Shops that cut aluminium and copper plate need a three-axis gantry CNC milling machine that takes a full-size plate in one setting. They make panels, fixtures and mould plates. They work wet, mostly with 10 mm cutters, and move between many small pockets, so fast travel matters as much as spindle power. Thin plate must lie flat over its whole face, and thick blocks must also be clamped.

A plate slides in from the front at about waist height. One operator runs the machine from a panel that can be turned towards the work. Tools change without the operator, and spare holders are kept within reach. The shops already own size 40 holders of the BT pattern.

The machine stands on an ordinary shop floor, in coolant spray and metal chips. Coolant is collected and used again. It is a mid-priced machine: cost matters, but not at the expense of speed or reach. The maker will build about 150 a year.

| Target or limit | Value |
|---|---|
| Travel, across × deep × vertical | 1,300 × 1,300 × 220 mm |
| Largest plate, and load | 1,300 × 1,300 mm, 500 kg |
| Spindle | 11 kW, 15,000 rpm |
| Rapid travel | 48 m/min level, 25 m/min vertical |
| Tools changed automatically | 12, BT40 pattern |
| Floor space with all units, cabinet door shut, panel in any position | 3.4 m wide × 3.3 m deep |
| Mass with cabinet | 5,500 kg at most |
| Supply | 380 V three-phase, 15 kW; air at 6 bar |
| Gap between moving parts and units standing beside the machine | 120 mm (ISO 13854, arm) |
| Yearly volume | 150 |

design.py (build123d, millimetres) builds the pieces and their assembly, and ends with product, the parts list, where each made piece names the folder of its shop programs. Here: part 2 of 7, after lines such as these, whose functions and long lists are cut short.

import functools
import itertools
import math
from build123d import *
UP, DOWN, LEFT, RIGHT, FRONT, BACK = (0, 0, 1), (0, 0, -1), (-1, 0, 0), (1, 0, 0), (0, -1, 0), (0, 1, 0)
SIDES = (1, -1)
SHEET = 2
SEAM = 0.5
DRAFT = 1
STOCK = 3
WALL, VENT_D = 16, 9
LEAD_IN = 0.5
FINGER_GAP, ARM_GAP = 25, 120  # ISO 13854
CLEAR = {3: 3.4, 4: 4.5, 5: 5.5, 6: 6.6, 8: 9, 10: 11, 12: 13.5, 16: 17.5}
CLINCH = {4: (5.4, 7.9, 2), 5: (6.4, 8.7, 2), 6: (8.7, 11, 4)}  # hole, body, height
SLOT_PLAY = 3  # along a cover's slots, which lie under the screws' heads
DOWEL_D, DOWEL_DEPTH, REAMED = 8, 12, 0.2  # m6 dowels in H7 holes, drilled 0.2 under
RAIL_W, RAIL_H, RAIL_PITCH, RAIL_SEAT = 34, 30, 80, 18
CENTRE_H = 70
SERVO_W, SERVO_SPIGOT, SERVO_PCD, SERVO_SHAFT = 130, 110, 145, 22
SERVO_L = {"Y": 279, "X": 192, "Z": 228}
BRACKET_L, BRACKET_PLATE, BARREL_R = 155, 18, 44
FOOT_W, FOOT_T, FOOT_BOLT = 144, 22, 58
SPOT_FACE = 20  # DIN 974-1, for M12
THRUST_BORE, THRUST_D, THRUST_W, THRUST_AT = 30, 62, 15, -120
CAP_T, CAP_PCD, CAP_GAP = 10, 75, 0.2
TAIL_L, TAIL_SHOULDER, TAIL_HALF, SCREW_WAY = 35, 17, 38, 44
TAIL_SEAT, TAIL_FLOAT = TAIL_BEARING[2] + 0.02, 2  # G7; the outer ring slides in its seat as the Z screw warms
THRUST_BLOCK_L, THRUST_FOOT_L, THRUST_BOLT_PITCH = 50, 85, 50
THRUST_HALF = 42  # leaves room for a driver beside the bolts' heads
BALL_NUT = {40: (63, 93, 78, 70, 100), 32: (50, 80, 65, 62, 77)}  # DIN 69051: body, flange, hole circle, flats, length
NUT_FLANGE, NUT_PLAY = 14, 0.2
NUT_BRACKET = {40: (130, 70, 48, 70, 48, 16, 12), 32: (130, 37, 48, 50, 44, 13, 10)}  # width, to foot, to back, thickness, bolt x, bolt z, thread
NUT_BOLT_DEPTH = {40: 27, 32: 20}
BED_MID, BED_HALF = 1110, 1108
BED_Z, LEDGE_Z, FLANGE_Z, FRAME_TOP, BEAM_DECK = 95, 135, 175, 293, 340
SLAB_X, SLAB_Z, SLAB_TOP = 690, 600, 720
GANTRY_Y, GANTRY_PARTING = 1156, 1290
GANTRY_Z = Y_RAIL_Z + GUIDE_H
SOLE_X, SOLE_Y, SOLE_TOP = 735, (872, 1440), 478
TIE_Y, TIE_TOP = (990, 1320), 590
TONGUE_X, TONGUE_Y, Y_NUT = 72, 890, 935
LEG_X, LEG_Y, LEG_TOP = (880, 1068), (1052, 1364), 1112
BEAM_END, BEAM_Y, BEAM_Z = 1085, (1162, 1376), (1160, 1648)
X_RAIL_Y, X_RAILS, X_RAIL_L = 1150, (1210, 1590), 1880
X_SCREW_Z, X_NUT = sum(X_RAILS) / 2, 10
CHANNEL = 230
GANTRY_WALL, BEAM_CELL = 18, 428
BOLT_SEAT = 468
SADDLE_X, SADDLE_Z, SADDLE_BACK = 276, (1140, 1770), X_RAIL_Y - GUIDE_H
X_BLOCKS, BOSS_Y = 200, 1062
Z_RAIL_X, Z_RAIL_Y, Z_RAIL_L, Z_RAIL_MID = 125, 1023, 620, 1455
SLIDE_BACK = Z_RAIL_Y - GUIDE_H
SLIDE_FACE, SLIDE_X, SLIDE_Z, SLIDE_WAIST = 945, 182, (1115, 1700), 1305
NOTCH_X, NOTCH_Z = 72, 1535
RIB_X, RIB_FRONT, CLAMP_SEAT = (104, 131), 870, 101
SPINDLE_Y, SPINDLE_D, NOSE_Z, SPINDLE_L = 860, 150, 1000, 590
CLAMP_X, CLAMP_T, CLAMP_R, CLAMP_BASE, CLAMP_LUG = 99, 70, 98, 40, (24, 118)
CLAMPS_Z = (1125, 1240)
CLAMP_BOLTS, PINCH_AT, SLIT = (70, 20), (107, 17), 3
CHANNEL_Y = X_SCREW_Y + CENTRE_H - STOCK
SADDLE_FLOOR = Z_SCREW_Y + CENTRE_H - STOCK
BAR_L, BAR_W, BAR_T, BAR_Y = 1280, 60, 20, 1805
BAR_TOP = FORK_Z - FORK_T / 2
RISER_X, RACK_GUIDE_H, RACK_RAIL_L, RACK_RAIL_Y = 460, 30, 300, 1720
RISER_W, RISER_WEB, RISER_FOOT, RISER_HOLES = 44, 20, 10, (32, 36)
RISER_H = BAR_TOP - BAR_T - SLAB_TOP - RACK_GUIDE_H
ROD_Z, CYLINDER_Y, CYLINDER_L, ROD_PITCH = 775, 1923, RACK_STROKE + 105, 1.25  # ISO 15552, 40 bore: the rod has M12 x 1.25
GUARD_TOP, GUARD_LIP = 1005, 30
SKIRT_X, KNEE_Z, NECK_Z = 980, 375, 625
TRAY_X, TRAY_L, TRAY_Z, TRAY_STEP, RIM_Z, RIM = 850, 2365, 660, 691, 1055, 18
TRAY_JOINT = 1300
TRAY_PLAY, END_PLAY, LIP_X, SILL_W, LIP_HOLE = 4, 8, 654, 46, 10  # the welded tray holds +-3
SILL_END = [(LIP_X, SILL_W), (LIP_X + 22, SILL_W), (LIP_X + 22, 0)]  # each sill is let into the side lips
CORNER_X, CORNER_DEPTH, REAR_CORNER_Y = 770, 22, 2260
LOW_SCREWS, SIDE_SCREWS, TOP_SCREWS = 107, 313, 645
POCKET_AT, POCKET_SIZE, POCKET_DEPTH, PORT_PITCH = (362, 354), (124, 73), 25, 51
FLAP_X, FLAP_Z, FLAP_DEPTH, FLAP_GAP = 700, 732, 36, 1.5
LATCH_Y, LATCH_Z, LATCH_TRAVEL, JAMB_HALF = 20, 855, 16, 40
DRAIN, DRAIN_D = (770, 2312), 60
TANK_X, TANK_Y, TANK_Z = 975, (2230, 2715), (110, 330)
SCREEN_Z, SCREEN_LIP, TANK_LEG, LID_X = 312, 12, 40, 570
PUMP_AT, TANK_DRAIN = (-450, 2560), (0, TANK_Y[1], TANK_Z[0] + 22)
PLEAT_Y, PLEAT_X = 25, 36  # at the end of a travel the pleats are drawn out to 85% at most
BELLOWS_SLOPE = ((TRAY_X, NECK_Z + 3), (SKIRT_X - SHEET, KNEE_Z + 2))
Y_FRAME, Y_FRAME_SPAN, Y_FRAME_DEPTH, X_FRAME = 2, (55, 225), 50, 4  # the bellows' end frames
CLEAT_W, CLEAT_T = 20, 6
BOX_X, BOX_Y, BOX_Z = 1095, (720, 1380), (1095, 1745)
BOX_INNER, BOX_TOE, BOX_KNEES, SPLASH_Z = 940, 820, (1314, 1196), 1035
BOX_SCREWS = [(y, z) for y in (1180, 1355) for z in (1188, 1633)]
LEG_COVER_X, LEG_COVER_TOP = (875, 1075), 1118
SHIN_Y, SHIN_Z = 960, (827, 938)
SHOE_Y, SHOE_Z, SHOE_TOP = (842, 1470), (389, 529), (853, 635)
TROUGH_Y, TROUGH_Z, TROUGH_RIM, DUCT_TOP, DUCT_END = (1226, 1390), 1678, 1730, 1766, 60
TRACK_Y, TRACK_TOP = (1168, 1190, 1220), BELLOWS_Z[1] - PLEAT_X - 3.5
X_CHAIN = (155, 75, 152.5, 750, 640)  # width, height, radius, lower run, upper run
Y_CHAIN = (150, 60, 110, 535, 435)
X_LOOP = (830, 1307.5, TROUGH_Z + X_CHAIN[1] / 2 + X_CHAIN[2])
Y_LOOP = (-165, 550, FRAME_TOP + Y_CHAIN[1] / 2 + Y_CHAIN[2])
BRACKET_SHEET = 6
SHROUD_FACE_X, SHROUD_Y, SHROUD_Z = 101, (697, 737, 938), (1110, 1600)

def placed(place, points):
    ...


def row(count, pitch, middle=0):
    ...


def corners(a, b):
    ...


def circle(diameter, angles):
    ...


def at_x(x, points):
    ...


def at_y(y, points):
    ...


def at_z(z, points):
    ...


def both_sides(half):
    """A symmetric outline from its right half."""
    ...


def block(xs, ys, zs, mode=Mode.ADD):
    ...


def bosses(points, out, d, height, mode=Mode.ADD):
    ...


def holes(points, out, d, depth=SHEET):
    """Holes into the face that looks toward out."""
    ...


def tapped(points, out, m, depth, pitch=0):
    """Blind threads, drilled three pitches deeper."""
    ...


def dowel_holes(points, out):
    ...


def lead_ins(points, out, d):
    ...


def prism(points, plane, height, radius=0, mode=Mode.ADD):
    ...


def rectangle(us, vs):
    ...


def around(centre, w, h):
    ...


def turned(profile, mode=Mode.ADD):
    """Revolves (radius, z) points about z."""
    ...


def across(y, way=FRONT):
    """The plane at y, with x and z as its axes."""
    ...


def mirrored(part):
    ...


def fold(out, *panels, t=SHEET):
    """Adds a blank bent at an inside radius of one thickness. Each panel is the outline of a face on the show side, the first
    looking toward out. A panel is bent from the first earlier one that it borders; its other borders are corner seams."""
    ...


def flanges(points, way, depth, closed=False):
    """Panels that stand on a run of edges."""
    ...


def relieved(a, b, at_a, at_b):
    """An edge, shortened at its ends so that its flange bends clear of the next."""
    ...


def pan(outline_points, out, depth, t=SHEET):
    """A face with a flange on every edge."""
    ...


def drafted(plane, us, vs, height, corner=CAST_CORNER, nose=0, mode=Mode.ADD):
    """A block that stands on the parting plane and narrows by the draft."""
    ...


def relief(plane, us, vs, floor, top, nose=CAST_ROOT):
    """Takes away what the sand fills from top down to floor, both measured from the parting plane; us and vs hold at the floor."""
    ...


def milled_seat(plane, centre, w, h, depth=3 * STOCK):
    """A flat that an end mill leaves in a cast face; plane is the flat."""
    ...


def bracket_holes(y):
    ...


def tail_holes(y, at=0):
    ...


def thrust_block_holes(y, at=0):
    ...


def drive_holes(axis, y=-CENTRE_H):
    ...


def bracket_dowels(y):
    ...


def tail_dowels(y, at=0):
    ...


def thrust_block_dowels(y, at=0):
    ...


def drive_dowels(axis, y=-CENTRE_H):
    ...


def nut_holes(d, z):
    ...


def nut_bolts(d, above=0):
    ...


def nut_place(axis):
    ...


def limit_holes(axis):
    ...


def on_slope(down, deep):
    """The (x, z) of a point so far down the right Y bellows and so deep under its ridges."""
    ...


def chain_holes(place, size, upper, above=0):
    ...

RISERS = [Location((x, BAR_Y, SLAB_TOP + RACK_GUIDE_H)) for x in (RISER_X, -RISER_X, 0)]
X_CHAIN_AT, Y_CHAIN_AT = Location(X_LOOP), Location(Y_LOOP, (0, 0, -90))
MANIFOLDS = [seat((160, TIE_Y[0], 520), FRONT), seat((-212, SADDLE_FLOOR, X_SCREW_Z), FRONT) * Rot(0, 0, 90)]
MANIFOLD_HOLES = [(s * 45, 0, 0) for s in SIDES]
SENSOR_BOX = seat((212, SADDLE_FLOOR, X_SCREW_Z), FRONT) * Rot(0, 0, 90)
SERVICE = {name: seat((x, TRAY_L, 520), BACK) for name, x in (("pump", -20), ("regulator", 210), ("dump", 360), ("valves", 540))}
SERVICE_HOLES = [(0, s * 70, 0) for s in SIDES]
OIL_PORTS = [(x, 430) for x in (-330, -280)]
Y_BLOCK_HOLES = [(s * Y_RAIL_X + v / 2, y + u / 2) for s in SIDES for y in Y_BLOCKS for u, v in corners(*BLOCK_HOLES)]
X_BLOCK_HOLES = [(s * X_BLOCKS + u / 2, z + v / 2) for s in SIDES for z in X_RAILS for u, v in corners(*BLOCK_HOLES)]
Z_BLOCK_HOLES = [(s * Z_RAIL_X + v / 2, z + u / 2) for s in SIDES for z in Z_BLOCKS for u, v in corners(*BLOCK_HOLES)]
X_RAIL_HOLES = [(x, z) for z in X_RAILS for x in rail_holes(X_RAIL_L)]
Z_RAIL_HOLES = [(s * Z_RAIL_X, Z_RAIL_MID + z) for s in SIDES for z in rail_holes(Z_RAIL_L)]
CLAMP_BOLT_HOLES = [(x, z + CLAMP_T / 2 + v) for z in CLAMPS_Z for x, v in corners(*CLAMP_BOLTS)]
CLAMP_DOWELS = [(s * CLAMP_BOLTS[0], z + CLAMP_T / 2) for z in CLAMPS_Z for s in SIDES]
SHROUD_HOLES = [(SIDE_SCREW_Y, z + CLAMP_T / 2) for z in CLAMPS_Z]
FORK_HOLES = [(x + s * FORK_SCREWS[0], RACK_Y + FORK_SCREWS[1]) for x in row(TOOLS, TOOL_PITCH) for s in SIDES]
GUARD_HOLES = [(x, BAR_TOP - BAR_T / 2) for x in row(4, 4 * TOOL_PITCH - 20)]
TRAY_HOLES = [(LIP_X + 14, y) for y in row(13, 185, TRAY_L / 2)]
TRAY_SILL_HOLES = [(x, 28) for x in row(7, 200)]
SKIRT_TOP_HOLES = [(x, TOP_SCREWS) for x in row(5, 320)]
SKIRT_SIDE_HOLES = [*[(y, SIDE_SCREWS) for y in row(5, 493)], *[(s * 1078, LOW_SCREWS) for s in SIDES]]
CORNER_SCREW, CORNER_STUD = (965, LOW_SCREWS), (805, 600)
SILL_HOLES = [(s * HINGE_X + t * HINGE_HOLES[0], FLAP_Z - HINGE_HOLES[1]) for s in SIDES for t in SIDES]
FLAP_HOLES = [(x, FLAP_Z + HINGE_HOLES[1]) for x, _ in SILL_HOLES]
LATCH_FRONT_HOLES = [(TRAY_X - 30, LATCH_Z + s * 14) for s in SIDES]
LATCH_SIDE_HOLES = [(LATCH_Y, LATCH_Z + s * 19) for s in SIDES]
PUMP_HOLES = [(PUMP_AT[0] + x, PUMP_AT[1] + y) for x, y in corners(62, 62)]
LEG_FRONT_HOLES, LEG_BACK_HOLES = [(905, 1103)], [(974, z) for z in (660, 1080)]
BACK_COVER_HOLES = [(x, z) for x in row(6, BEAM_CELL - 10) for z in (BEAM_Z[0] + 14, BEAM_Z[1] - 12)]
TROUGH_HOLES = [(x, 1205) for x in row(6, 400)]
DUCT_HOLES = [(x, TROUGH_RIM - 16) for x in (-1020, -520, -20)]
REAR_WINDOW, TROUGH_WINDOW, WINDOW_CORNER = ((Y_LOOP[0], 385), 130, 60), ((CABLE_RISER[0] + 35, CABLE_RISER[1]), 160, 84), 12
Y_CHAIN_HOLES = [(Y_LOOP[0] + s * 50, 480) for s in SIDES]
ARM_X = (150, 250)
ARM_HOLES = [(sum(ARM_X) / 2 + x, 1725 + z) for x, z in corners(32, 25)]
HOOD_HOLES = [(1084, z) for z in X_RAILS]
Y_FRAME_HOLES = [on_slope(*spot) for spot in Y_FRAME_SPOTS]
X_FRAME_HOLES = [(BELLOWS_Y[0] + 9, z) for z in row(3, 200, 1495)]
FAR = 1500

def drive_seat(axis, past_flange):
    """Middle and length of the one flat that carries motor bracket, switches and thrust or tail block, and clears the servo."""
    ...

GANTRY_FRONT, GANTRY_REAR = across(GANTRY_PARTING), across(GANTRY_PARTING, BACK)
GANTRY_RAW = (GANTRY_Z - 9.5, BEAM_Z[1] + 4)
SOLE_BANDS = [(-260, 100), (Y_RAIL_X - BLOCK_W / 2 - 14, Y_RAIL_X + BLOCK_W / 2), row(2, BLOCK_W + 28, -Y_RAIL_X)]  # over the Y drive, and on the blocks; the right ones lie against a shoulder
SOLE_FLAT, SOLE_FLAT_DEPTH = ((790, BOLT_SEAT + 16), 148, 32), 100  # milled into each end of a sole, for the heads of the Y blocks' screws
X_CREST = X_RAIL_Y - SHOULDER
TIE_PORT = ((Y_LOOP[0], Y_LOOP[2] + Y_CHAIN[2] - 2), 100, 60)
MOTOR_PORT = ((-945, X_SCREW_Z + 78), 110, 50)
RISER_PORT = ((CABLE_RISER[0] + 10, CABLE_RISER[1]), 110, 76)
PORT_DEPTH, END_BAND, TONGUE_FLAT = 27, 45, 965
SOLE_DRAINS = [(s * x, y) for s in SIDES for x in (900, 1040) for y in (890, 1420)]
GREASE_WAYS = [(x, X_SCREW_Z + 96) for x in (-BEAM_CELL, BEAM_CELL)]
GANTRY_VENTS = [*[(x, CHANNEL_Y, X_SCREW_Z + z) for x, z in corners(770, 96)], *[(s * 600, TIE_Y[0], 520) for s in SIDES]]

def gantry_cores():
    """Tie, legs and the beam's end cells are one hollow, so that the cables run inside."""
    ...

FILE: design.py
def gantry_pattern():
    depth = lambda y: abs(GANTRY_PARTING - y)
    every, top = (-FAR, FAR), depth(SOLE_Y[0]) + 20
    with BuildPart() as part:
        for half, beam_face, sole_end in ((GANTRY_FRONT, X_CREST - STOCK, SOLE_Y[0]), (GANTRY_REAR, BEAM_Y[1], SOLE_Y[1])):
            drafted(half, row(2, 2 * BEAM_END + 10), (BEAM_Z[0], GANTRY_RAW[1]), depth(beam_face), corner=4)
            drafted(half, row(2, 2 * LEG_X[1]), (GANTRY_RAW[0], BEAM_Z[0] + 40), depth(sole_end), corner=6)
            relief(half, row(2, 2 * LEG_X[0]), (TIE_TOP, BEAM_Z[0]), 0, top, nose=0)
        for zs in ((LEG_TOP, X_RAILS[0] - 30), (X_RAILS[0] + 30, X_RAILS[1] - 30), (X_RAILS[1] + 30, 2000)):
            relief(GANTRY_FRONT, every, zs, depth(BEAM_Y[0]), top)
        relief(GANTRY_FRONT, every, (LEG_TOP + 20, 2000), depth(X_CREST - STOCK), top)
        relief(GANTRY_FRONT, every, row(2, CHANNEL, X_SCREW_Z), depth(CHANNEL_Y), top)
        relief(GANTRY_FRONT, every, (TIE_TOP + 5, 2000), depth(LEG_Y[0]), top)
        relief(GANTRY_FRONT, every, (SOLE_TOP, 2000), depth(TIE_Y[0]), top)
        for s in SIDES:
            relief(GANTRY_FRONT, (s * TONGUE_X, s * SOLE_X), (0, TIE_TOP), depth(TIE_Y[0]), top)
        relief(GANTRY_FRONT, row(2, 4 * TONGUE_X), (0, TIE_TOP), depth(TONGUE_Y), top)
        for ((x, z), w, h), face in ((TIE_PORT, TIE_Y[0]), (MOTOR_PORT, CHANNEL_Y)):
            relief(GANTRY_FRONT, row(2, w, x), row(2, h, z), depth(face + PORT_DEPTH), depth(face) + 1, nose=0)
        relief(GANTRY_REAR, every, (LEG_TOP, 2000), depth(BEAM_Y[1]), top)
        relief(GANTRY_REAR, every, (SOLE_TOP, BEAM_Z[0] - 2), depth(LEG_Y[1]), top)
        relief(GANTRY_REAR, row(2, 2 * LEG_X[0] - 10), (SOLE_TOP + 1, 900), depth(TIE_Y[1]), top)
        relief(GANTRY_REAR, row(2, 2 * SOLE_X), (0, 900), depth(TIE_Y[1]), top)
    return part.part


def gantry_seats():
    middle, length = drive_seat("X", SERVO_L["X"] + 25)
    return [((middle[0], X_SCREW_Z), length, FOOT_W + 10)]


def sole_flats():
    (x, z), w, h = SOLE_FLAT
    return [((s * x, z), w, h) for s in SIDES]


def make_gantry():
    """One closed ring: beam, two legs, and a tie that passes under the slab."""
    every, tall = (-FAR, FAR), (0, 2000)
    with BuildPart() as part:
        add(gantry_pattern())
        add(gantry_cores(), mode=Mode.SUBTRACT)
        block(every, tall, (BEAM_Z[1], 2000), Mode.SUBTRACT)
        for xs in SOLE_BANDS:
            block(xs, tall, (0, GANTRY_Z), Mode.SUBTRACT)
        block(every, (0, X_CREST), (BEAM_Z[0] + 10, 2000), Mode.SUBTRACT)
        block(every, (0, X_RAIL_Y), (X_RAILS[0] - RAIL_W / 2, 2000), Mode.SUBTRACT)  # the strip left below is the lower rail's shoulder
        for s in SIDES:
            for ys in ((0, X_RAIL_Y + END_BAND), (BEAM_Y[1] - END_BAND, 2000)):
                block((s * BEAM_END, s * FAR), ys, tall, Mode.SUBTRACT)
            tapped(at_x(s * BEAM_END, BOX_SCREWS), (s, 0, 0), 6, 13)
            tapped([(s * x, LEG_Y[0], z) for x, z in LEG_FRONT_HOLES], FRONT, 5, 10)
            tapped([(s * x, LEG_Y[1], z) for x, z in LEG_BACK_HOLES], BACK, 5, 10)
        for centre, w, h in gantry_seats():
            milled_seat(across(CHANNEL_Y + STOCK), centre, w, h)
        milled_seat(Plane.XY.offset(BEAM_Z[1] - PORT_DEPTH), *RISER_PORT, PORT_DEPTH + 1)
        tapped(at_y(X_RAIL_Y, X_RAIL_HOLES), FRONT, 8, 20)
        holes(drive_holes("X"), FRONT, 12, 30)
        holes(at_y(CHANNEL_Y, GREASE_WAYS) + GANTRY_VENTS, FRONT, VENT_D, 30)
        dowel_holes(drive_dowels("X"), FRONT)
        tapped(limit_holes("X"), FRONT, 4, 10)
        for flat in sole_flats():
            milled_seat(across(SOLE_Y[0] + SOLE_FLAT_DEPTH), *flat, SOLE_FLAT_DEPTH)
            milled_seat(across(SOLE_Y[1] - SOLE_FLAT_DEPTH, BACK), *flat, SOLE_FLAT_DEPTH)
        holes(at_z(GANTRY_Z, Y_BLOCK_HOLES), DOWN, CLEAR[10], BOLT_SEAT - GANTRY_Z)
        block(row(2, 4 * TONGUE_X), (0, TONGUE_FLAT), (BOLT_SEAT, SOLE_TOP + 10), Mode.SUBTRACT)
        holes(placed(nut_place("Y"), nut_bolts(40)), DOWN, CLEAR[12], BOLT_SEAT - GANTRY_Z)
        holes(at_z(GANTRY_RAW[0], SOLE_DRAINS), DOWN, VENT_D, SOLE_TOP - GANTRY_RAW[0] + 10)
        holes(at_y(TIE_Y[0], Y_CHAIN_HOLES), FRONT, 6, GANTRY_WALL)
        tapped(placed(MANIFOLDS[0], MANIFOLD_HOLES), FRONT, 5, 10)
        tapped(at_y(BEAM_Y[1], BACK_COVER_HOLES), BACK, 5, 10)
        tapped(at_z(BEAM_Z[1], TROUGH_HOLES), UP, 6, 14)
    return part.part


# ---------------------------------------------------------------- Saddle, Z slide and spindle clamp

SADDLE_PARTING, SLIDE_PARTING = across(SADDLE_BACK + STOCK), across(SLIDE_BACK + STOCK)
SADDLE_SEAT = BOSS_Y + 11
SADDLE_WAYS = [(x, X_SCREW_Z + z) for x, z in corners(252, 100)]  # the left pair passes the grease lines to the X blocks and nut
SLIDE_WAYS = [(s * 45, z) for s in SIDES for z in (1217, 1400)]  # for holding the casting down
Z_RIB = 27
CLAMP_FLAT = ((0, (CLAMPS_Z[0] + CLAMPS_Z[1] + CLAMP_T) / 2 - 8), 2 * CLAMP_SEAT, CLAMPS_Z[1] - CLAMPS_Z[0] + CLAMP_T + 42)


def saddle_pattern():
    depth = lambda y: SADDLE_BACK + STOCK - y
    height = depth(Z_RAIL_Y - STOCK)
    gaps = ((X_RAILS[0] + 64, X_RAILS[1] - 64), (X_RAILS[1] + 64, 2000))
    with BuildPart() as part:
        drafted(SADDLE_PARTING, row(2, 2 * (SADDLE_X + STOCK)), SADDLE_Z, height, corner=6)
        relief(SADDLE_PARTING, row(2, 2 * (Z_RAIL_X - Z_RIB)), (1000, 2000), depth(SADDLE_FLOOR), height + 20)
        for s in SIDES:
            relief(SADDLE_PARTING, (s * (Z_RAIL_X + Z_RIB), s * 400), (1000, 2000), depth(BOSS_Y), height + 20)
            for zs in gaps:
                relief(SADDLE_PARTING, (s * (Z_RAIL_X + Z_RIB + 6), s * 400), zs, depth(SADDLE_FLOOR), height + 20)
    return part.part


def saddle_seats():
    middle, length = drive_seat("Z", 20)
    return [((0, middle[2]), FOOT_W + 10, length)]


def make_saddle():
    """Rides on the four X blocks."""
    with BuildPart() as part:
        add(saddle_pattern())
        block((-SADDLE_X, SADDLE_X), (0, SADDLE_BACK), (0, 2000), Mode.INTERSECT)
        block((-Z_RAIL_X - RAIL_W / 2, 400), (0, Z_RAIL_Y), (0, 2000), Mode.SUBTRACT)  # the strip left over is the left rail's shoulder
        for centre, w, h in saddle_seats():
            milled_seat(across(SADDLE_FLOOR + STOCK), centre, w, h)
        tapped(at_y(Z_RAIL_Y, Z_RAIL_HOLES), FRONT, 8, 20)
        holes(drive_holes("Z"), FRONT, 12, 30)
        holes(at_y(BOSS_Y, X_BLOCK_HOLES), FRONT, CLEAR[10], 50)
        holes(at_y(BOSS_Y, X_BLOCK_HOLES), FRONT, 18, SADDLE_SEAT - BOSS_Y)
        holes(placed(nut_place("X"), nut_bolts(40)), BACK, CLEAR[12], 30)
        holes(at_y(SADDLE_BACK, SADDLE_WAYS), BACK, CLEAR[16], 30)
        dowel_holes(drive_dowels("Z"), FRONT)
        tapped(limit_holes("Z"), FRONT, 4, 10)
        tapped(placed(MANIFOLDS[1], MANIFOLD_HOLES) + placed(SENSOR_BOX, MANIFOLD_HOLES), FRONT, 5, 10)
        tapped(at_y(SADDLE_BACK, ARM_HOLES), BACK, 6, 13)
        for s in SIDES:
            tapped(at_x(s * SADDLE_X, HOOD_HOLES), (s, 0, 0), 6, 13)
    return part.part


def z_slide_pattern():
    depth = lambda y: SLIDE_BACK + STOCK - y
    height, plate, outside = depth(RIB_FRONT), depth(SLIDE_FACE - STOCK), RIB_X[1] + STOCK + 1
    with BuildPart() as part:
        drafted(SLIDE_PARTING, row(2, 2 * SLIDE_X), SLIDE_Z, height)
        relief(SLIDE_PARTING, row(2, 2 * NOTCH_X), (NOTCH_Z, 2000), -10, height + 20)
        relief(SLIDE_PARTING, row(2, 2 * RIB_X[0]), (1000, 2000), plate, height + 20)
        for s in SIDES:
            relief(SLIDE_PARTING, (s * (outside + 8), s * 400), (1000, SLIDE_WAIST), -10, height + 20)
            relief(SLIDE_PARTING, (s * outside, s * 400), (1000, 2000), plate, height + 20)
    return part.part


def make_z_slide():
    """A channel whose ribs run down past both clamps. Hangs on six blocks."""
    with BuildPart() as part:
        add(z_slide_pattern())
        block((-400, 400), (SLIDE_BACK, 2000), (0, 2000), Mode.SUBTRACT)
        milled_seat(across(SLIDE_FACE), *CLAMP_FLAT, SLIDE_FACE - RIB_FRONT)
        for s in SIDES:
            block((s * RIB_X[1], s * 400), (0, SHROUD_Y[2] + 2), (0, 2000), Mode.SUBTRACT)
            tapped(at_x(s * RIB_X[1], SHROUD_HOLES), (s, 0, 0), 5, 10)
        holes(at_y(SLIDE_BACK, Z_BLOCK_HOLES) + placed(nut_place("Z"), nut_bolts(32)), BACK, CLEAR[10], 40)
        holes(at_y(SLIDE_BACK, CLAMP_BOLT_HOLES), BACK, CLEAR[12], 40)
        holes(at_y(SLIDE_BACK, SLIDE_WAYS), BACK, CLEAR[16], 40)
        holes(at_y(SLIDE_BACK, CLAMP_DOWELS), BACK, DOWEL_D, 40)
    return part.part


CLAMP_BACK = SLIDE_FACE - SPINDLE_Y
HOSE_WAYS = [(s * 88, CLAMP_BACK - 20) for s in SIDES]


def spindle_clamp_pattern():
    with BuildPart() as part:
        turned([(0, 0), (CLAMP_R, 0), (CLAMP_R - CLAMP_T * math.tan(math.radians(DRAFT)), CLAMP_T), (0, CLAMP_T)])
        block((-200, 200), (CLAMP_BACK - 10, 200), (0, CLAMP_T), Mode.SUBTRACT)
        drafted(Plane.XY, row(2, 2 * (CLAMP_X + STOCK)), (CLAMP_BACK - CLAMP_BASE, CLAMP_BACK + STOCK), CLAMP_T, corner=4)
        drafted(Plane.XY, row(2, 2 * (CLAMP_LUG[0] + STOCK)), (-CLAMP_LUG[1], 0), CLAMP_T, corner=4)
    return part.part


def spindle_clamp_cores():
    with BuildPart() as part:
        bosses([(0, 0, -30)], UP, SPINDLE_D - 2 * STOCK, CLAMP_T + 60)
    return [part.part]


def make_spindle_clamp():
    """Bored 150 H7 for the spindle's body, slit, and drawn shut by two screws."""
    middle = CLAMP_T / 2
    pinch = [(-PINCH_AT[0], middle + s * PINCH_AT[1]) for s in SIDES]
    with BuildPart() as part:
        add(spindle_clamp_pattern())
        block((-CLAMP_X, CLAMP_X), (-200, CLAMP_BACK), (0, CLAMP_T), Mode.INTERSECT)
        holes([(0, 0, CLAMP_T)], UP, SPINDLE_D, CLAMP_T)
        lead_ins([(0, 0, CLAMP_T)], UP, SPINDLE_D)
        block((-SLIT / 2, SLIT / 2), (-200, 0), (0, CLAMP_T), Mode.SUBTRACT)
        holes(at_x(CLAMP_LUG[0], pinch), LEFT, 18, 8)
        holes(at_x(CLAMP_LUG[0], pinch), RIGHT, CLEAR[10], CLAMP_LUG[0])
        holes(at_x(0, pinch), RIGHT, 10, 35)
        tapped([(x, CLAMP_BACK, middle + z) for x, z in corners(*CLAMP_BOLTS)], BACK, 12, 24)
        dowel_holes([(s * CLAMP_BOLTS[0], CLAMP_BACK, middle) for s in SIDES], BACK)
        holes(at_z(CLAMP_T, HOSE_WAYS), UP, 9, CLAMP_T)
    return part.part


# ---------------------------------------------------------------- Screw drives: z runs along the screw, the foot lies toward -y

BRACKET_PARTING = Plane((0, -CENTRE_H - STOCK, 0), LEFT, BACK)
MOTOR_HOLES = circle(SERVO_PCD, (45, 135, 225, 315))
CAP_HOLES = circle(CAP_PCD, (45, 135, 225, 315))
CAP_SPIGOT, CAP_SPIGOT_D, CAP_RECESS = BRACKET_L + THRUST_AT - 2 * THRUST_W, THRUST_D - 0.1, (52, 2)
MOTOR_SEAT, COUPLING_WAY, LOCKNUT_WAY = (SERVO_SPIGOT + 0.2, 6), (60, 30), (54, 55)  # diameter, depth
THRUST_SEAT_L = 2 * THRUST_W + CAP_SPIGOT
THRUST_SHOULDER, THRUST_END = THRUST_BLOCK_L - THRUST_SEAT_L, THRUST_BLOCK_L - CAP_SPIGOT  # the far pair's two faces, from the thrust block's buffer face


def motor_bracket_pattern():
    level = lambda y: y + CENTRE_H + STOCK
    height = level(SERVO_W / 2)
    with BuildPart() as part:
        drafted(BRACKET_PARTING, row(2, FOOT_W), (-BRACKET_L - 4, 4.5), height, corner=4)
        relief(BRACKET_PARTING, (-200, 200), (-300, -BRACKET_PLATE), level(BARREL_R + 2), height + 20)
        relief(BRACKET_PARTING, (-32, 32), (THRUST_AT + 12, -BRACKET_PLATE - 1), level(-38), height + 20)  # room for the coupling
        for s in SIDES:
            relief(BRACKET_PARTING, (s * BARREL_R, s * 200), (-300, -BRACKET_PLATE - 2), level(FOOT_T + STOCK - CENTRE_H), height + 20, nose=3)
    return part.part


def make_motor_bracket():
    """Takes a 130 servo flange at one end and the screw's thrust bearings at the other."""
    with BuildPart() as part:
        add(motor_bracket_pattern())
        block((-200, 200), (-CENTRE_H, 200), (-BRACKET_L, 0), Mode.INTERSECT)
        holes([(0, 0, 0)], UP, *MOTOR_SEAT)
        holes([(0, 0, 0)], UP, *COUPLING_WAY)
        holes([(0, 0, -BRACKET_L)], DOWN, THRUST_D, BRACKET_L + THRUST_AT)
        holes([(0, 0, -BRACKET_L)], DOWN, *LOCKNUT_WAY)
        lead_ins([(0, 0, 0)], UP, MOTOR_SEAT[0])
        lead_ins([(0, 0, -BRACKET_L)], DOWN, THRUST_D)
        tapped(at_z(-BRACKET_L, CAP_HOLES), DOWN, 6, 13)
        holes(at_z(0, MOTOR_HOLES[:2]), UP, 8, 24)
        tapped(at_z(0, MOTOR_HOLES[2:]), UP, 8, 16)
        holes(bracket_holes(-CENTRE_H), FRONT, CLEAR[12], FOOT_T)
        holes(bracket_holes(FOOT_T + STOCK - CENTRE_H), BACK, SPOT_FACE, STOCK)
        holes(bracket_dowels(-CENTRE_H), FRONT, DOWEL_D, FOOT_T + STOCK)
    return part.part


def make_bearing_cap():
    """Its spigot clamps the outer rings of the thrust bearings."""
    spigot, bore = CAP_SPIGOT_D / 2, SCREW_WAY / 2
    with BuildPart() as part:
        turned([(bore, -CAP_T), (BARREL_R - 1, -CAP_T), (BARREL_R, 1 - CAP_T), (BARREL_R, -CAP_GAP), (spigot, -CAP_GAP), (spigot, CAP_SPIGOT - LEAD_IN),
                (spigot - LEAD_IN, CAP_SPIGOT), (CAP_RECESS[0] / 2, CAP_SPIGOT), (CAP_RECESS[0] / 2, CAP_SPIGOT - CAP_RECESS[1]), (bore, CAP_SPIGOT - CAP_RECESS[1])])
        holes(at_z(0, CAP_HOLES), UP, CLEAR[6], CAP_T)
    return part.part


def thrust_block_pattern():
    level = lambda y: y + CENTRE_H + STOCK
    height, foot = level(BARREL_R + 2), level(FOOT_T + STOCK - CENTRE_H)
    with BuildPart() as part:
        drafted(BRACKET_PARTING, row(2, FOOT_W), (-THRUST_FOOT_L, 4.5), height, corner=4)
        relief(BRACKET_PARTING, (-200, 200), (-300, -THRUST_BLOCK_L - 4), foot + 1, height + 20, nose=3)
        for s in SIDES:
            relief(BRACKET_PARTING, (s * THRUST_HALF, s * 200), (-300, 100), foot, height + 20, nose=3)
    return part.part


def make_thrust_block():
    """Fixes the far end of a long screw in a pair of thrust bearings. Its shoulder takes the screw's pull, and touches the outer ring only."""
    mouth = [(0, 0, -THRUST_BLOCK_L)]
    with BuildPart() as part:
        add(thrust_block_pattern())
        block((-200, 200), (-CENTRE_H, 200), (-200, 0), Mode.INTERSECT)
        block((-200, 200), (FOOT_T - CENTRE_H, 200), (-200, -THRUST_BLOCK_L), Mode.SUBTRACT)
        holes(mouth, DOWN, SCREW_WAY, THRUST_BLOCK_L)
        holes(mouth, DOWN, CAP_RECESS[0], THRUST_SEAT_L + CAP_RECESS[1])
        holes(mouth, DOWN, THRUST_D, THRUST_SEAT_L)
        lead_ins(mouth, DOWN, THRUST_D)
        tapped(at_z(-THRUST_BLOCK_L, CAP_HOLES), DOWN, 6, 13)
        holes(thrust_block_holes(-CENTRE_H), FRONT, CLEAR[12], FOOT_T)
        holes(thrust_block_holes(FOOT_T + STOCK - CENTRE_H), BACK, SPOT_FACE, STOCK)
        dowel_holes(thrust_block_dowels(-CENTRE_H), FRONT)
    return part.part


def make_tail_block():
    """Holds the Z screw's floating bearing."""
    foot = FOOT_T - CENTRE_H
    with BuildPart() as part:
        with BuildSketch() as plan:
            Polygon(*both_sides([(FOOT_W / 2, -CENTRE_H), (FOOT_W / 2, foot), (TAIL_HALF, foot), (TAIL_HALF, 20), (23, 35)]), align=None)
            fillet([v for v in plan.vertices() if abs(v.X) == TAIL_HALF and v.Y == foot], 9)
        extrude(amount=-TAIL_L)
        holes([(0, 0, 0)], UP, SCREW_WAY, TAIL_L)
        holes([(0, 0, -TAIL_L)], DOWN, TAIL_SEAT, TAIL_L - TAIL_SHOULDER + TAIL_FLOAT)
        lead_ins([(0, 0, -TAIL_L)], DOWN, TAIL_SEAT)
        holes(tail_holes(-CENTRE_H), FRONT, CLEAR[12], FOOT_T)
        dowel_holes(tail_dowels(-CENTRE_H), FRONT)
    return part.part


def nut_bracket(d):
    width, foot, back, thick, _, _, m = NUT_BRACKET[d]
    bore = BALL_NUT[d][0] + NUT_PLAY
    with BuildPart() as part:
        prism(both_sides([(width / 2, foot), (width / 2, 10 - back), (width / 2 - 10, -back)]), Plane.XY, thick)
        holes([(0, 0, 0)], DOWN, bore, thick)
        lead_ins([(0, 0, 0)], DOWN, bore)
        tapped(nut_holes(d, 0), DOWN, 8, 18)
        tapped(nut_bolts(d), BACK, m, NUT_BOLT_DEPTH[d])
    return part.part


def make_nut_bracket():
    """For the flanged 40 nut of X and Y, to DIN 69051."""
    return nut_bracket(40)


def make_z_nut_bracket():
    """For the flanged 32 nut, to DIN 69051."""
    return nut_bracket(32)


# ---------------------------------------------------------------- Tool rack

RISER_TOP_HOLES = [(0, s * 19) for s in SIDES]


def make_rack_bar():
    here = lambda points: [(x, y - BAR_Y, BAR_T) for x, y in points]
    risers = here([(p.position.X, BAR_Y + y) for p in RISERS for _, y in RISER_TOP_HOLES])
    with BuildPart() as part:
        Box(BAR_L, BAR_W, BAR_T, align=(Align.CENTER, Align.CENTER, Align.MIN))
        holes(here(FORK_HOLES), UP, 6, BAR_T)
        holes(risers, UP, CLEAR[6], BAR_T)
        holes(risers, UP, 11, 7)
        tapped([(x, BAR_W / 2, BAR_T / 2) for x, _ in GUARD_HOLES], BACK, 5, 10)
    return part.part


def make_rack_riser():
    """Two stand on the guide blocks."""
    with BuildPart() as part:
        with BuildSketch(across(BAR_W / 2)):
            Polygon(*both_sides([(RISER_W / 2, 0), (RISER_W / 2, RISER_FOOT), (RISER_WEB / 2, RISER_FOOT), (RISER_WEB / 2, RISER_H)]), align=None)
        extrude(amount=BAR_W)
        holes(at_z(RISER_FOOT, corners(*(v / 2 for v in RISER_HOLES))), UP, CLEAR[5], RISER_FOOT)
        tapped(at_z(RISER_H, RISER_TOP_HOLES), UP, 6, 15)
        tapped([(0, BAR_W / 2, ROD_Z - SLAB_TOP - RACK_GUIDE_H)], BACK, 12, 26, ROD_PITCH)
    return part.part


def make_rack_guard():
    back, xs = BAR_Y + BAR_W / 2 + SHEET, row(2, BAR_L)
    with BuildPart() as part:
        fold(BACK, at_y(back, rectangle(xs, (BAR_TOP - BAR_T, GUARD_TOP))), at_z(GUARD_TOP, rectangle(xs, (back - GUARD_LIP, back))))
        holes(at_y(back, GUARD_HOLES), BACK, CLEAR[5])
    return part.part


# ---------------------------------------------------------------- Skirts

FLANK = [(SKIRT_X, KNEE_Z), (TRAY_X, NECK_Z), (TRAY_X, TRAY_Z - SEAM)]
STEP = [(SLAB_X - SEAM, TRAY_Z - SEAM), (SLAB_X - SEAM, TRAY_STEP - SEAM)]

PORTS = [(x, POCKET_AT[1]) for x in row(2, PORT_PITCH, POCKET_AT[0])]


def window(points, plane, radius=2, t=SHEET):
    """A cut-out in the sheet whose show side is plane."""
    prism(points, plane.offset(-t), t, radius, Mode.SUBTRACT)


def screw_slots(points, plane, m, middle=0):
    """Holes for a long row of screws, in the sheet whose show side is plane: one at the middle is round and places the sheet; the others are slots."""
    with BuildSketch(plane) as slots:
        for u, v in points:
            with Locations((u, v)):
                if u == middle:
                    Circle(CLEAR[m] / 2)
                else:
                    SlotOverall(m + SLOT_PLAY, CLEAR[m])
    extrude(slots.sketch, SHEET, dir=-plane.z_dir, mode=Mode.SUBTRACT)


def make_front_skirt():
    with BuildPart() as part:
        fold(FRONT, at_y(0, both_sides([(SKIRT_X, BED_Z), *FLANK, *STEP])))
        window(around(POCKET_AT, *POCKET_SIZE), across(0))
        screw_slots(SKIRT_TOP_HOLES, across(0), 6)
        holes(at_y(0, [(0, LOW_SCREWS), *both_sides([CORNER_SCREW, CORNER_STUD])]), FRONT, CLEAR[6])
        holes(at_y(0, both_sides(Y_FRAME_HOLES)), FRONT, CLINCH[5][0])
    return part.part


def make_port_pocket():
    """Welded behind the skirt's window; holds the two vacuum couplings."""
    with BuildPart() as part:
        pan(at_y(SHEET + POCKET_DEPTH, around(POCKET_AT, *(v + 2 * SHEET for v in POCKET_SIZE))), BACK, POCKET_DEPTH)
        holes(at_y(SHEET + POCKET_DEPTH, PORTS), BACK, 16.5)
    return part.part


def make_right_corner():
    face = at_y(-CORNER_DEPTH, [(CORNER_X, BED_Z), (SKIRT_X, BED_Z), *FLANK, (CORNER_X, TRAY_Z - SEAM)])
    rims = flanges([(CORNER_X, -CORNER_DEPTH, TRAY_Z - 5), *face[:3]], BACK, CORNER_DEPTH) + flanges(relieved(*face[2:4], 3, 7), BACK, CORNER_DEPTH)
    neck, top = flanges(face[3:], BACK, CORNER_DEPTH)
    with BuildPart() as part:
        fold(UP, top, face, neck, *rims)
        holes(at_y(-CORNER_DEPTH, [CORNER_SCREW]), FRONT, CLEAR[6])
        holes(at_y(-CORNER_DEPTH, [CORNER_STUD]), FRONT, 6)
    return part.part


def make_left_corner():
    return mirrored(make_right_corner())


def make_side_skirt():
    """Flat, so that one blank serves both sides."""
    with BuildPart() as part:
        fold(RIGHT, at_x(SHEET / 2, rectangle((SHEET, REAR_CORNER_Y - SEAM), (BED_Z, KNEE_Z))))
        screw_slots([(BED_MID + y, z) for y, z in SKIRT_SIDE_HOLES], Plane.YZ.offset(SHEET / 2), 6, BED_MID)
    return part.part


def make_right_rear_corner():
    depth = TRAY_L - SHEET - REAR_CORNER_Y
    with BuildPart() as part:
        fold(RIGHT, *flanges(at_y(REAR_CORNER_Y, [(SKIRT_X, BED_Z), *FLANK]), BACK, depth),
             at_y(REAR_CORNER_Y, [(CORNER_X + 40, TANK_Z[1] + 3), (SKIRT_X, TANK_Z[1] + 3), *FLANK, (CORNER_X + 40, TRAY_Z - SEAM)]))
        holes(at_y(REAR_CORNER_Y, Y_FRAME_HOLES), FRONT, CLINCH[5][0])
    return part.part


def make_left_rear_corner():
    return mirrored(make_right_rear_corner())


def make_rear_panel():
    """Carries the grease pump, the air regulator, the dump valve and the valves."""
    with BuildPart() as part:
        fold(BACK, at_y(TRAY_L, both_sides([(SKIRT_X, BEAM_DECK), *FLANK, *STEP])))
        window(around(*REAR_WINDOW), across(TRAY_L - SHEET), WINDOW_CORNER)
        screw_slots(SKIRT_TOP_HOLES, across(TRAY_L, BACK), 6)
        holes([p for place in SERVICE.values() for p in placed(place, SERVICE_HOLES)], BACK, CLINCH[6][0])
        holes(at_y(TRAY_L, OIL_PORTS), BACK, 16.5)
    return part.part


# ---------------------------------------------------------------- Tray, flap and tank


def tray_wall(corner, inward):
    """Wall and gutter, from a corner of the tray to the butt weld behind the gantry's leg; the lip is screwed down on the slab's gasket.
    Each side is two lengths"""
    inner = SLAB_X + SEAM
    section = [(TRAY_X, RIM_Z), (TRAY_X, TRAY_Z), (inner, TRAY_Z), (inner, SLAB_TOP - SHEET)]
    lip = [(inner, corner), (inner, TRAY_JOINT), (LIP_X, TRAY_JOINT), *[(x, corner + inward * y) for x, y in SILL_END]]
    with BuildPart() as part:
        fold(RIGHT, *flanges(at_y(corner, section), BACK, TRAY_JOINT - corner), at_z(SLAB_TOP - SHEET, lip),
             at_z(RIM_Z, [(TRAY_X, corner), (TRAY_X, TRAY_JOINT), (TRAY_X - RIM, TRAY_JOINT), (TRAY_X - RIM, corner + inward * RIM)]))
        holes(at_z(SLAB_TOP, TRAY_HOLES), UP, LIP_HOLE)
    return part.part


def make_right_tray_side():
    with BuildPart() as part:
        add(tray_wall(SHEET, 1))
        holes([(TRAY_X, LATCH_Y, LATCH_Z)], RIGHT, 14.5)
        holes(at_x(TRAY_X, LATCH_SIDE_HOLES), RIGHT, CLINCH[4][0])
    return part.part


def make_left_tray_side():
    return mirrored(tray_wall(SHEET, 1))


def make_right_tray_tail():
    with BuildPart() as part:
        add(tray_wall(TRAY_L - SHEET, -1))
        holes([(*DRAIN, TRAY_Z)], DOWN, DRAIN_D - 2 * SHEET)
    return part.part


def make_left_tray_tail():
    return mirrored(make_right_tray_tail())


TRAY_END = [(SLAB_X, TRAY_STEP), (SLAB_X, TRAY_Z), (TRAY_X, TRAY_Z), (TRAY_X, RIM_Z)]


def make_tray_front():
    with BuildPart() as part:
        fold(FRONT, at_y(0, both_sides([*TRAY_END, (FLAP_X, RIM_Z), (FLAP_X, FLAP_Z - FLAP_GAP)])),
             *[at_z(RIM_Z, [(s * FLAP_X, 0), (s * TRAY_X, 0), (s * (TRAY_X - RIM), RIM), (s * FLAP_X, RIM)]) for s in SIDES])
        holes(at_y(0, SILL_HOLES), FRONT, CLINCH[5][0])
        holes(at_y(0, LATCH_FRONT_HOLES), FRONT, CLINCH[4][0])
    return part.part


def make_tray_rear():
    with BuildPart() as part:
        fold(BACK, at_y(TRAY_L, both_sides(TRAY_END)), at_z(RIM_Z, both_sides([(TRAY_X, TRAY_L), (TRAY_X - RIM, TRAY_L - RIM)])))
    return part.part


def make_tray_sill():
    """Welded tight to an end wall and to both side lips, so that one closed lip lies on the gasket."""
    with BuildPart() as part:
        fold(UP, at_z(0, both_sides(SILL_END[1:])))
        holes(at_z(0, TRAY_SILL_HOLES), UP, LIP_HOLE)
    return part.part


def make_flap():
    """Its side flanges are narrow above the bolt, where the spindle's shroud passes."""
    x, low = FLAP_X - 2 * FLAP_GAP, FLAP_Z + FLAP_GAP
    edge = at_y(0, [(x, low), (x, RIM_Z), (-x, RIM_Z), (-x, low)])
    knee = LATCH_Z + JAMB_HALF + 5
    side = [(0, low), (0, RIM_Z), (RIM, RIM_Z), (RIM, knee + 20), (FLAP_DEPTH, knee), (FLAP_DEPTH, low)]
    with BuildPart() as part:
        fold(FRONT, edge, at_x(x, side), at_x(-x, side), flanges(edge[1:3], BACK, RIM)[0])
        holes(at_y(0, FLAP_HOLES), FRONT, CLINCH[5][0])
        holes([(x, LATCH_Y, LATCH_Z)], RIGHT, 8.5)
    return part.part


def make_flap_jamb():
    """Stops the flap and guides the bolt."""
    section = [(FLAP_X + 30, SHEET), (FLAP_X, SHEET), (FLAP_X, FLAP_DEPTH), (FLAP_X - 18, FLAP_DEPTH)]
    with BuildPart() as part:
        fold(FRONT, *flanges(at_z(-JAMB_HALF, section), UP, 2 * JAMB_HALF))
        holes([(FLAP_X, LATCH_Y, 0)], LEFT, 8.5)
    return part.part


GUIDE_L = REAR_CORNER_Y - SEAM - SHEET


def make_bellows_guide():
    """Drip edge over the Y bellows."""
    section = [(TRAY_X, SHOE_TOP[1] - 1), (TRAY_X, TRAY_Z), (TRAY_X - 28, TRAY_Z)]
    with BuildPart() as part:
        fold(RIGHT, *flanges(at_y(-GUIDE_L / 2, section), BACK, GUIDE_L))
    return part.part


def make_bellows_rail():
    """Welded under a gutter."""
    (x, z), tip = on_slope(0, PLEAT_Y + SEAM), on_slope(16, PLEAT_Y + SEAM)
    knee = x + (tip[0] - x) * (TRAY_Z - z) / (tip[1] - z)
    with BuildPart() as part:
        fold(UP, *flanges(at_y(-GUIDE_L / 2, [(knee - 25, TRAY_Z), (knee, TRAY_Z), tip]), BACK, GUIDE_L))
    return part.part


def make_bellows_ledge():
    """Stitch-welded inside a side skirt, 20 in every 200."""
    z = round(on_slope(math.dist(*BELLOWS_SLOPE), PLEAT_Y)[1] - 0.1, 1)
    with BuildPart() as part:
        fold(UP, at_z(z, rectangle((SKIRT_X - SHEET - 30, SKIRT_X - SHEET), row(2, GUIDE_L))))
    return part.part


def make_drain_spout():
    """Leads a gutter down to the tank's screen."""
    with BuildPart() as part:
        with BuildSketch():
            Circle(DRAIN_D / 2)
            Circle(DRAIN_D / 2 - SHEET, mode=Mode.SUBTRACT)
        extrude(amount=TRAY_Z - TANK_Z[1] - 15)
    return part.part


def make_tank():
    """200 litres; its corner seams are welded tight."""
    with BuildPart() as part:
        pan(at_z(TANK_Z[0], rectangle(row(2, 2 * TANK_X), TANK_Y)), DOWN, TANK_Z[1] - TANK_Z[0])
        holes([TANK_DRAIN], BACK, 16.5)
    return part.part


SCREEN_W = TANK_X - 2 * SHEET - LID_X - 1


def tank_cover(width):
    """Hangs between the tank's walls by lips that overlap the rim."""
    (front, back), rim = TANK_Y, TANK_Z[1]
    near, far, floor = front + 2 * SHEET, back - 2 * SHEET, SCREEN_Z - SHEET
    section = [(near - SCREEN_LIP, rim), (near, rim), (near, floor), (far, floor), (far, rim), (far + SCREEN_LIP, rim)]
    with BuildPart() as part:
        fold(DOWN, *flanges(at_x(-width / 2, section), RIGHT, width))
    return part.part


def make_tank_screen():
    """Keeps back the chips under a spout; lifted by its rear lip, it draws out to be emptied."""
    with BuildPart() as part:
        add(tank_cover(SCREEN_W))
        with BuildSketch(Plane.XY.offset(SCREEN_Z)):
            with Locations((0, DRAIN[1] + 90)):
                with GridLocations(14, 75, 20, 4):
                    SlotOverall(60, 2, rotation=90)
        extrude(amount=-SHEET, mode=Mode.SUBTRACT)
    return part.part


def make_tank_lid():
    """Carries the pump, between the two screens."""
    with BuildPart() as part:
        add(tank_cover(2 * LID_X))
        holes([(*PUMP_AT, SCREEN_Z)], UP, 125)
        holes(at_z(SCREEN_Z, PUMP_HOLES), UP, CLINCH[6][0])
    return part.part


def square_tube(width, length):
    with BuildPart() as part:
        with BuildSketch():
            RectangleRounded(width, width, 2 * SHEET)
            RectangleRounded(width - 2 * SHEET, width - 2 * SHEET, SHEET, mode=Mode.SUBTRACT)
        extrude(amount=length)
    return part.part


def make_tank_leg():
    return square_tube(TANK_LEG, TANK_Z[0])


# ---------------------------------------------------------------- Gantry covers


def make_right_end_box():
    """Closes the beam's end."""
    (front, back), (low, high) = BOX_Y, BOX_Z
    (upper, lower), lip = BOX_KNEES, 16
    notch = [(back, BEAM_Z[1] + 14), (TROUGH_Y[0] + SHEET, BEAM_Z[1] + 14), (TROUGH_Y[0] + SHEET, high)]
    knee, toe = (BOX_INNER, front, upper), (BOX_TOE, front, lower)
    with BuildPart() as part:
        fold(RIGHT, at_x(BOX_X, [(front, low), (back, low), *notch, (front, high)]),
             at_y(front, [(BOX_X, low), (BOX_X, high), (BOX_INNER, high), (BOX_INNER, upper), (BOX_TOE, lower), (BOX_TOE, low)]),
             at_z(low, rectangle((LEG_COVER_X[1] + SHEET, BOX_X), (front + 2 * SHEET + 1, back))),
             at_z(high, [(BOX_X, front), (BOX_X, front + 140), (BOX_INNER, front + lip), (BOX_INNER, front)]),
             *flanges([(BOX_INNER, front, high - 5), (BOX_INNER, front, upper + 8)], BACK, lip),
             *flanges(relieved(knee, toe, 8, 0), BACK, lip),
             *flanges([toe, (BOX_TOE, front, low + 5)], BACK, lip))
        holes(at_x(BOX_X, BOX_SCREWS), RIGHT, CLEAR[6])
    return part.part


def make_left_end_box():
    return mirrored(make_right_end_box())


def make_right_splash_pan():
    """Floor of the end box; its lip reaches down inside the tray's rim and turns splashes back."""
    front, leg = BOX_Y[0] + SHEET, LEG_Y[0] - 2 * SHEET
    with BuildPart() as part:
        fold(DOWN, at_z(BOX_Z[0], rectangle((BOX_TOE, LEG_COVER_X[1] + SHEET), (front, leg))), at_x(BOX_TOE, rectangle((front, BOX_Y[1]), (SPLASH_Z, BOX_Z[0]))))
    return part.part


def make_left_splash_pan():
    return mirrored(make_right_splash_pan())


def shoe_z(x):
    """Height of the shoe's sloping top."""
    return SHOE_Z[1] + (SHOE_TOP[1] - SHOE_Z[1]) * (LEG_COVER_X[1] - x) / (LEG_COVER_X[1] - SHOE_TOP[0])


def shoe_panels(leg_y, end_y):
    """Top and end of the shoe; a Y bellows is screwed to the end."""
    x, sole = LEG_COVER_X[1] - SHEET, SHOE_Z[0] + 2 * SHEET
    slope = [(x, shoe_z(x)), SHOE_TOP]
    first, last = Y_FRAME_SPAN
    inside = [on_slope(0, PLEAT_Y - 1), on_slope(first - 15, PLEAT_Y - 1), on_slope(first, Y_FRAME_DEPTH), on_slope(last, Y_FRAME_DEPTH), (930, sole)]
    return [*flanges(at_y(leg_y, slope), BACK, end_y - leg_y), at_y(end_y, [*slope, *inside, (x, sole)])]


def make_right_leg_cover():
    front, back, (sole, instep) = LEG_Y[0] - SHEET, LEG_Y[1] + SHEET, SHOE_Z
    edge = [(SHOE_Y[0], sole), (SHOE_Y[1], sole), (SHOE_Y[1], instep), (back, instep), (back, LEG_COVER_TOP), (front, LEG_COVER_TOP),
            (front, SHIN_Z[1]), (SHIN_Y, SHIN_Z[0]), (SHIN_Y, instep), (SHOE_Y[0], instep)]
    with BuildPart() as part:
        fold(RIGHT, at_x(LEG_COVER_X[1], edge), at_z(sole, rectangle((SKIRT_X + 2, LEG_COVER_X[1]), SHOE_Y)))
    return part.part


def make_left_leg_cover():
    return mirrored(make_right_leg_cover())


def make_right_leg_front():
    inner, outer, front = LEG_COVER_X[0], LEG_COVER_X[1] - SHEET, LEG_Y[0] - SHEET
    tab = [(inner, RIM_Z + FINGER_GAP), (BOX_TOE + 4, RIM_Z + FINGER_GAP), (BOX_TOE + 4, LEG_COVER_TOP)]
    with BuildPart() as part:
        fold(FRONT, at_y(front, [(outer, LEG_COVER_TOP), (outer, SHIN_Z[1]), (inner, SHIN_Z[1]), *tab]),
             *flanges(at_x(inner, [(front, SHIN_Z[1]), (SHIN_Y, SHIN_Z[0])]), RIGHT, outer - inner),
             at_y(SHIN_Y, [(inner, SHIN_Z[0]), (outer, SHIN_Z[0]), (outer, shoe_z(outer)), (inner, shoe_z(inner))]),
             *shoe_panels(SHIN_Y, SHOE_Y[0]))
        holes(at_y(front, LEG_FRONT_HOLES), FRONT, CLEAR[5])
        holes(at_y(SHOE_Y[0], Y_FRAME_HOLES), FRONT, CLINCH[5][0])
    return part.part


def make_left_leg_front():
    return mirrored(make_right_leg_front())


def make_right_leg_back():
    inner, outer, back = LEG_COVER_X[0], LEG_COVER_X[1] - SHEET, LEG_Y[1] + SHEET
    with BuildPart() as part:
        fold(BACK, at_y(back, [(inner, LEG_COVER_TOP), (outer, LEG_COVER_TOP), (outer, shoe_z(outer)), (inner, shoe_z(inner))]),
             *shoe_panels(back, SHOE_Y[1]))
        holes(at_y(back, LEG_BACK_HOLES), BACK, CLEAR[5])
        holes(at_y(SHOE_Y[1], Y_FRAME_HOLES), BACK, CLINCH[5][0])
    return part.part


def make_left_leg_back():
    return mirrored(make_right_leg_back())


INSIDE_BOXES = row(2, 2 * (BOX_X - SHEET - 1))


def make_beam_cover():
    """Shuts the core windows and props the trough."""
    with BuildPart() as part:
        fold(BACK, at_y(BEAM_Y[1] + SHEET, rectangle(INSIDE_BOXES, (LEG_COVER_TOP + 2, TROUGH_Z - SHEET))))
        screw_slots(BACK_COVER_HOLES, across(BEAM_Y[1] + SHEET, BACK), 5)
    return part.part


def trough(xs):
    front, back = TROUGH_Y[0], TROUGH_Y[1] - SHEET
    section = [(1190, BEAM_Z[1] + SHEET), (front, BEAM_Z[1] + SHEET), (front, TROUGH_Z), (back, TROUGH_Z), (back, TROUGH_RIM)]
    with BuildPart() as part:
        fold(UP, *flanges(at_x(xs[0], section), RIGHT, xs[1] - xs[0]))
        holes(at_z(BEAM_Z[1] + SHEET, TROUGH_HOLES), UP, CLEAR[6])
    return part.part


def make_chain_trough():
    with BuildPart() as part:
        add(trough((SEAM / 2, INSIDE_BOXES[1])))
        holes(chain_holes(X_CHAIN_AT, X_CHAIN, False), UP, CLINCH[6][0])
    return part.part


def make_cable_trough():
    """Leads the cables from the riser in the beam to the chain's fixed end."""
    with BuildPart() as part:
        add(trough((INSIDE_BOXES[0], -SEAM / 2)))
        window(around(*TROUGH_WINDOW), Plane.XY.offset(TROUGH_Z), WINDOW_CORNER)
        holes(at_y(TROUGH_Y[1], DUCT_HOLES), BACK, CLINCH[5][0])
    return part.part


def make_cable_duct():
    """Roofs the trough's left half, up to the chain's fixed end."""
    front, back, start = TROUGH_Y[0] + 2 * SHEET, TROUGH_Y[1] + SHEET, INSIDE_BOXES[0]
    section = [(front, TROUGH_Z), (front, DUCT_TOP), (back, DUCT_TOP), (back, TROUGH_Z + 20)]
    with BuildPart() as part:
        fold(FRONT, *flanges(at_x(start, section), RIGHT, DUCT_END - start))
        holes(at_y(back, DUCT_HOLES), BACK, CLEAR[5])
    return part.part


TRACK_L = INSIDE_BOXES[1] - SEAM / 2


def make_bellows_track():
    """Carries the tops of the X bellows along the beam."""
    (front, web, back), foot = TRACK_Y, BEAM_Z[1] + 2 * SHEET
    section = [(back, foot), (web, foot), (web, TRACK_TOP), (front, TRACK_TOP)]
    with BuildPart() as part:
        fold(UP, *flanges(at_x(-TRACK_L / 2, section), RIGHT, TRACK_L))
        holes(at_z(foot, both_sides([(x - (TRACK_L + SEAM) / 2, y) for x, y in TROUGH_HOLES if x > 0])), UP, CLEAR[6])
    return part.part


def make_bellows_cleat():
    """Welded inside an end box."""
    spots = [(0, z - X_FRAME_HOLES[1][1]) for _, z in X_FRAME_HOLES]
    with BuildPart() as part:
        prism(around((0, 0), CLEAT_W, 2 * spots[-1][1] + CLEAT_W), Plane.XY, CLEAT_T, 3)
        holes(at_z(CLEAT_T, spots), UP, 5, CLEAT_T)
    return part.part


def make_y_chain_bracket():
    """Takes the moving end of the Y chain, on the tie."""
    shelf, face = Y_LOOP[2] + Y_CHAIN[2] - Y_CHAIN[1] / 2, TIE_Y[0]
    with BuildPart() as part:
        fold(BACK, *flanges(at_x(Y_LOOP[0] - Y_CHAIN[0] / 2, [(face, 462), (face, shelf), (face - 70, shelf)]), RIGHT, Y_CHAIN[0]), t=BRACKET_SHEET)
        holes(at_y(face, Y_CHAIN_HOLES), BACK, CLEAR[6], BRACKET_SHEET)
        holes(chain_holes(Y_CHAIN_AT, Y_CHAIN, True), UP, 6, BRACKET_SHEET)
    return part.part


def make_chain_arm():
    """Takes the moving end of the X chain, on the saddle."""
    shelf = X_LOOP[2] + X_CHAIN[2] - X_CHAIN[1] / 2
    section = [(SADDLE_BACK, 1680), (SADDLE_BACK, shelf), (X_LOOP[1] + X_CHAIN[0] / 2, shelf)]
    with BuildPart() as part:
        fold(FRONT, *flanges(at_x(ARM_X[0], section), RIGHT, ARM_X[1] - ARM_X[0]), t=BRACKET_SHEET)
        holes(at_y(SADDLE_BACK, ARM_HOLES), FRONT, CLEAR[6], BRACKET_SHEET)
        holes(chain_holes(X_CHAIN_AT, X_CHAIN, True), UP, 6, BRACKET_SHEET)
    return part.part
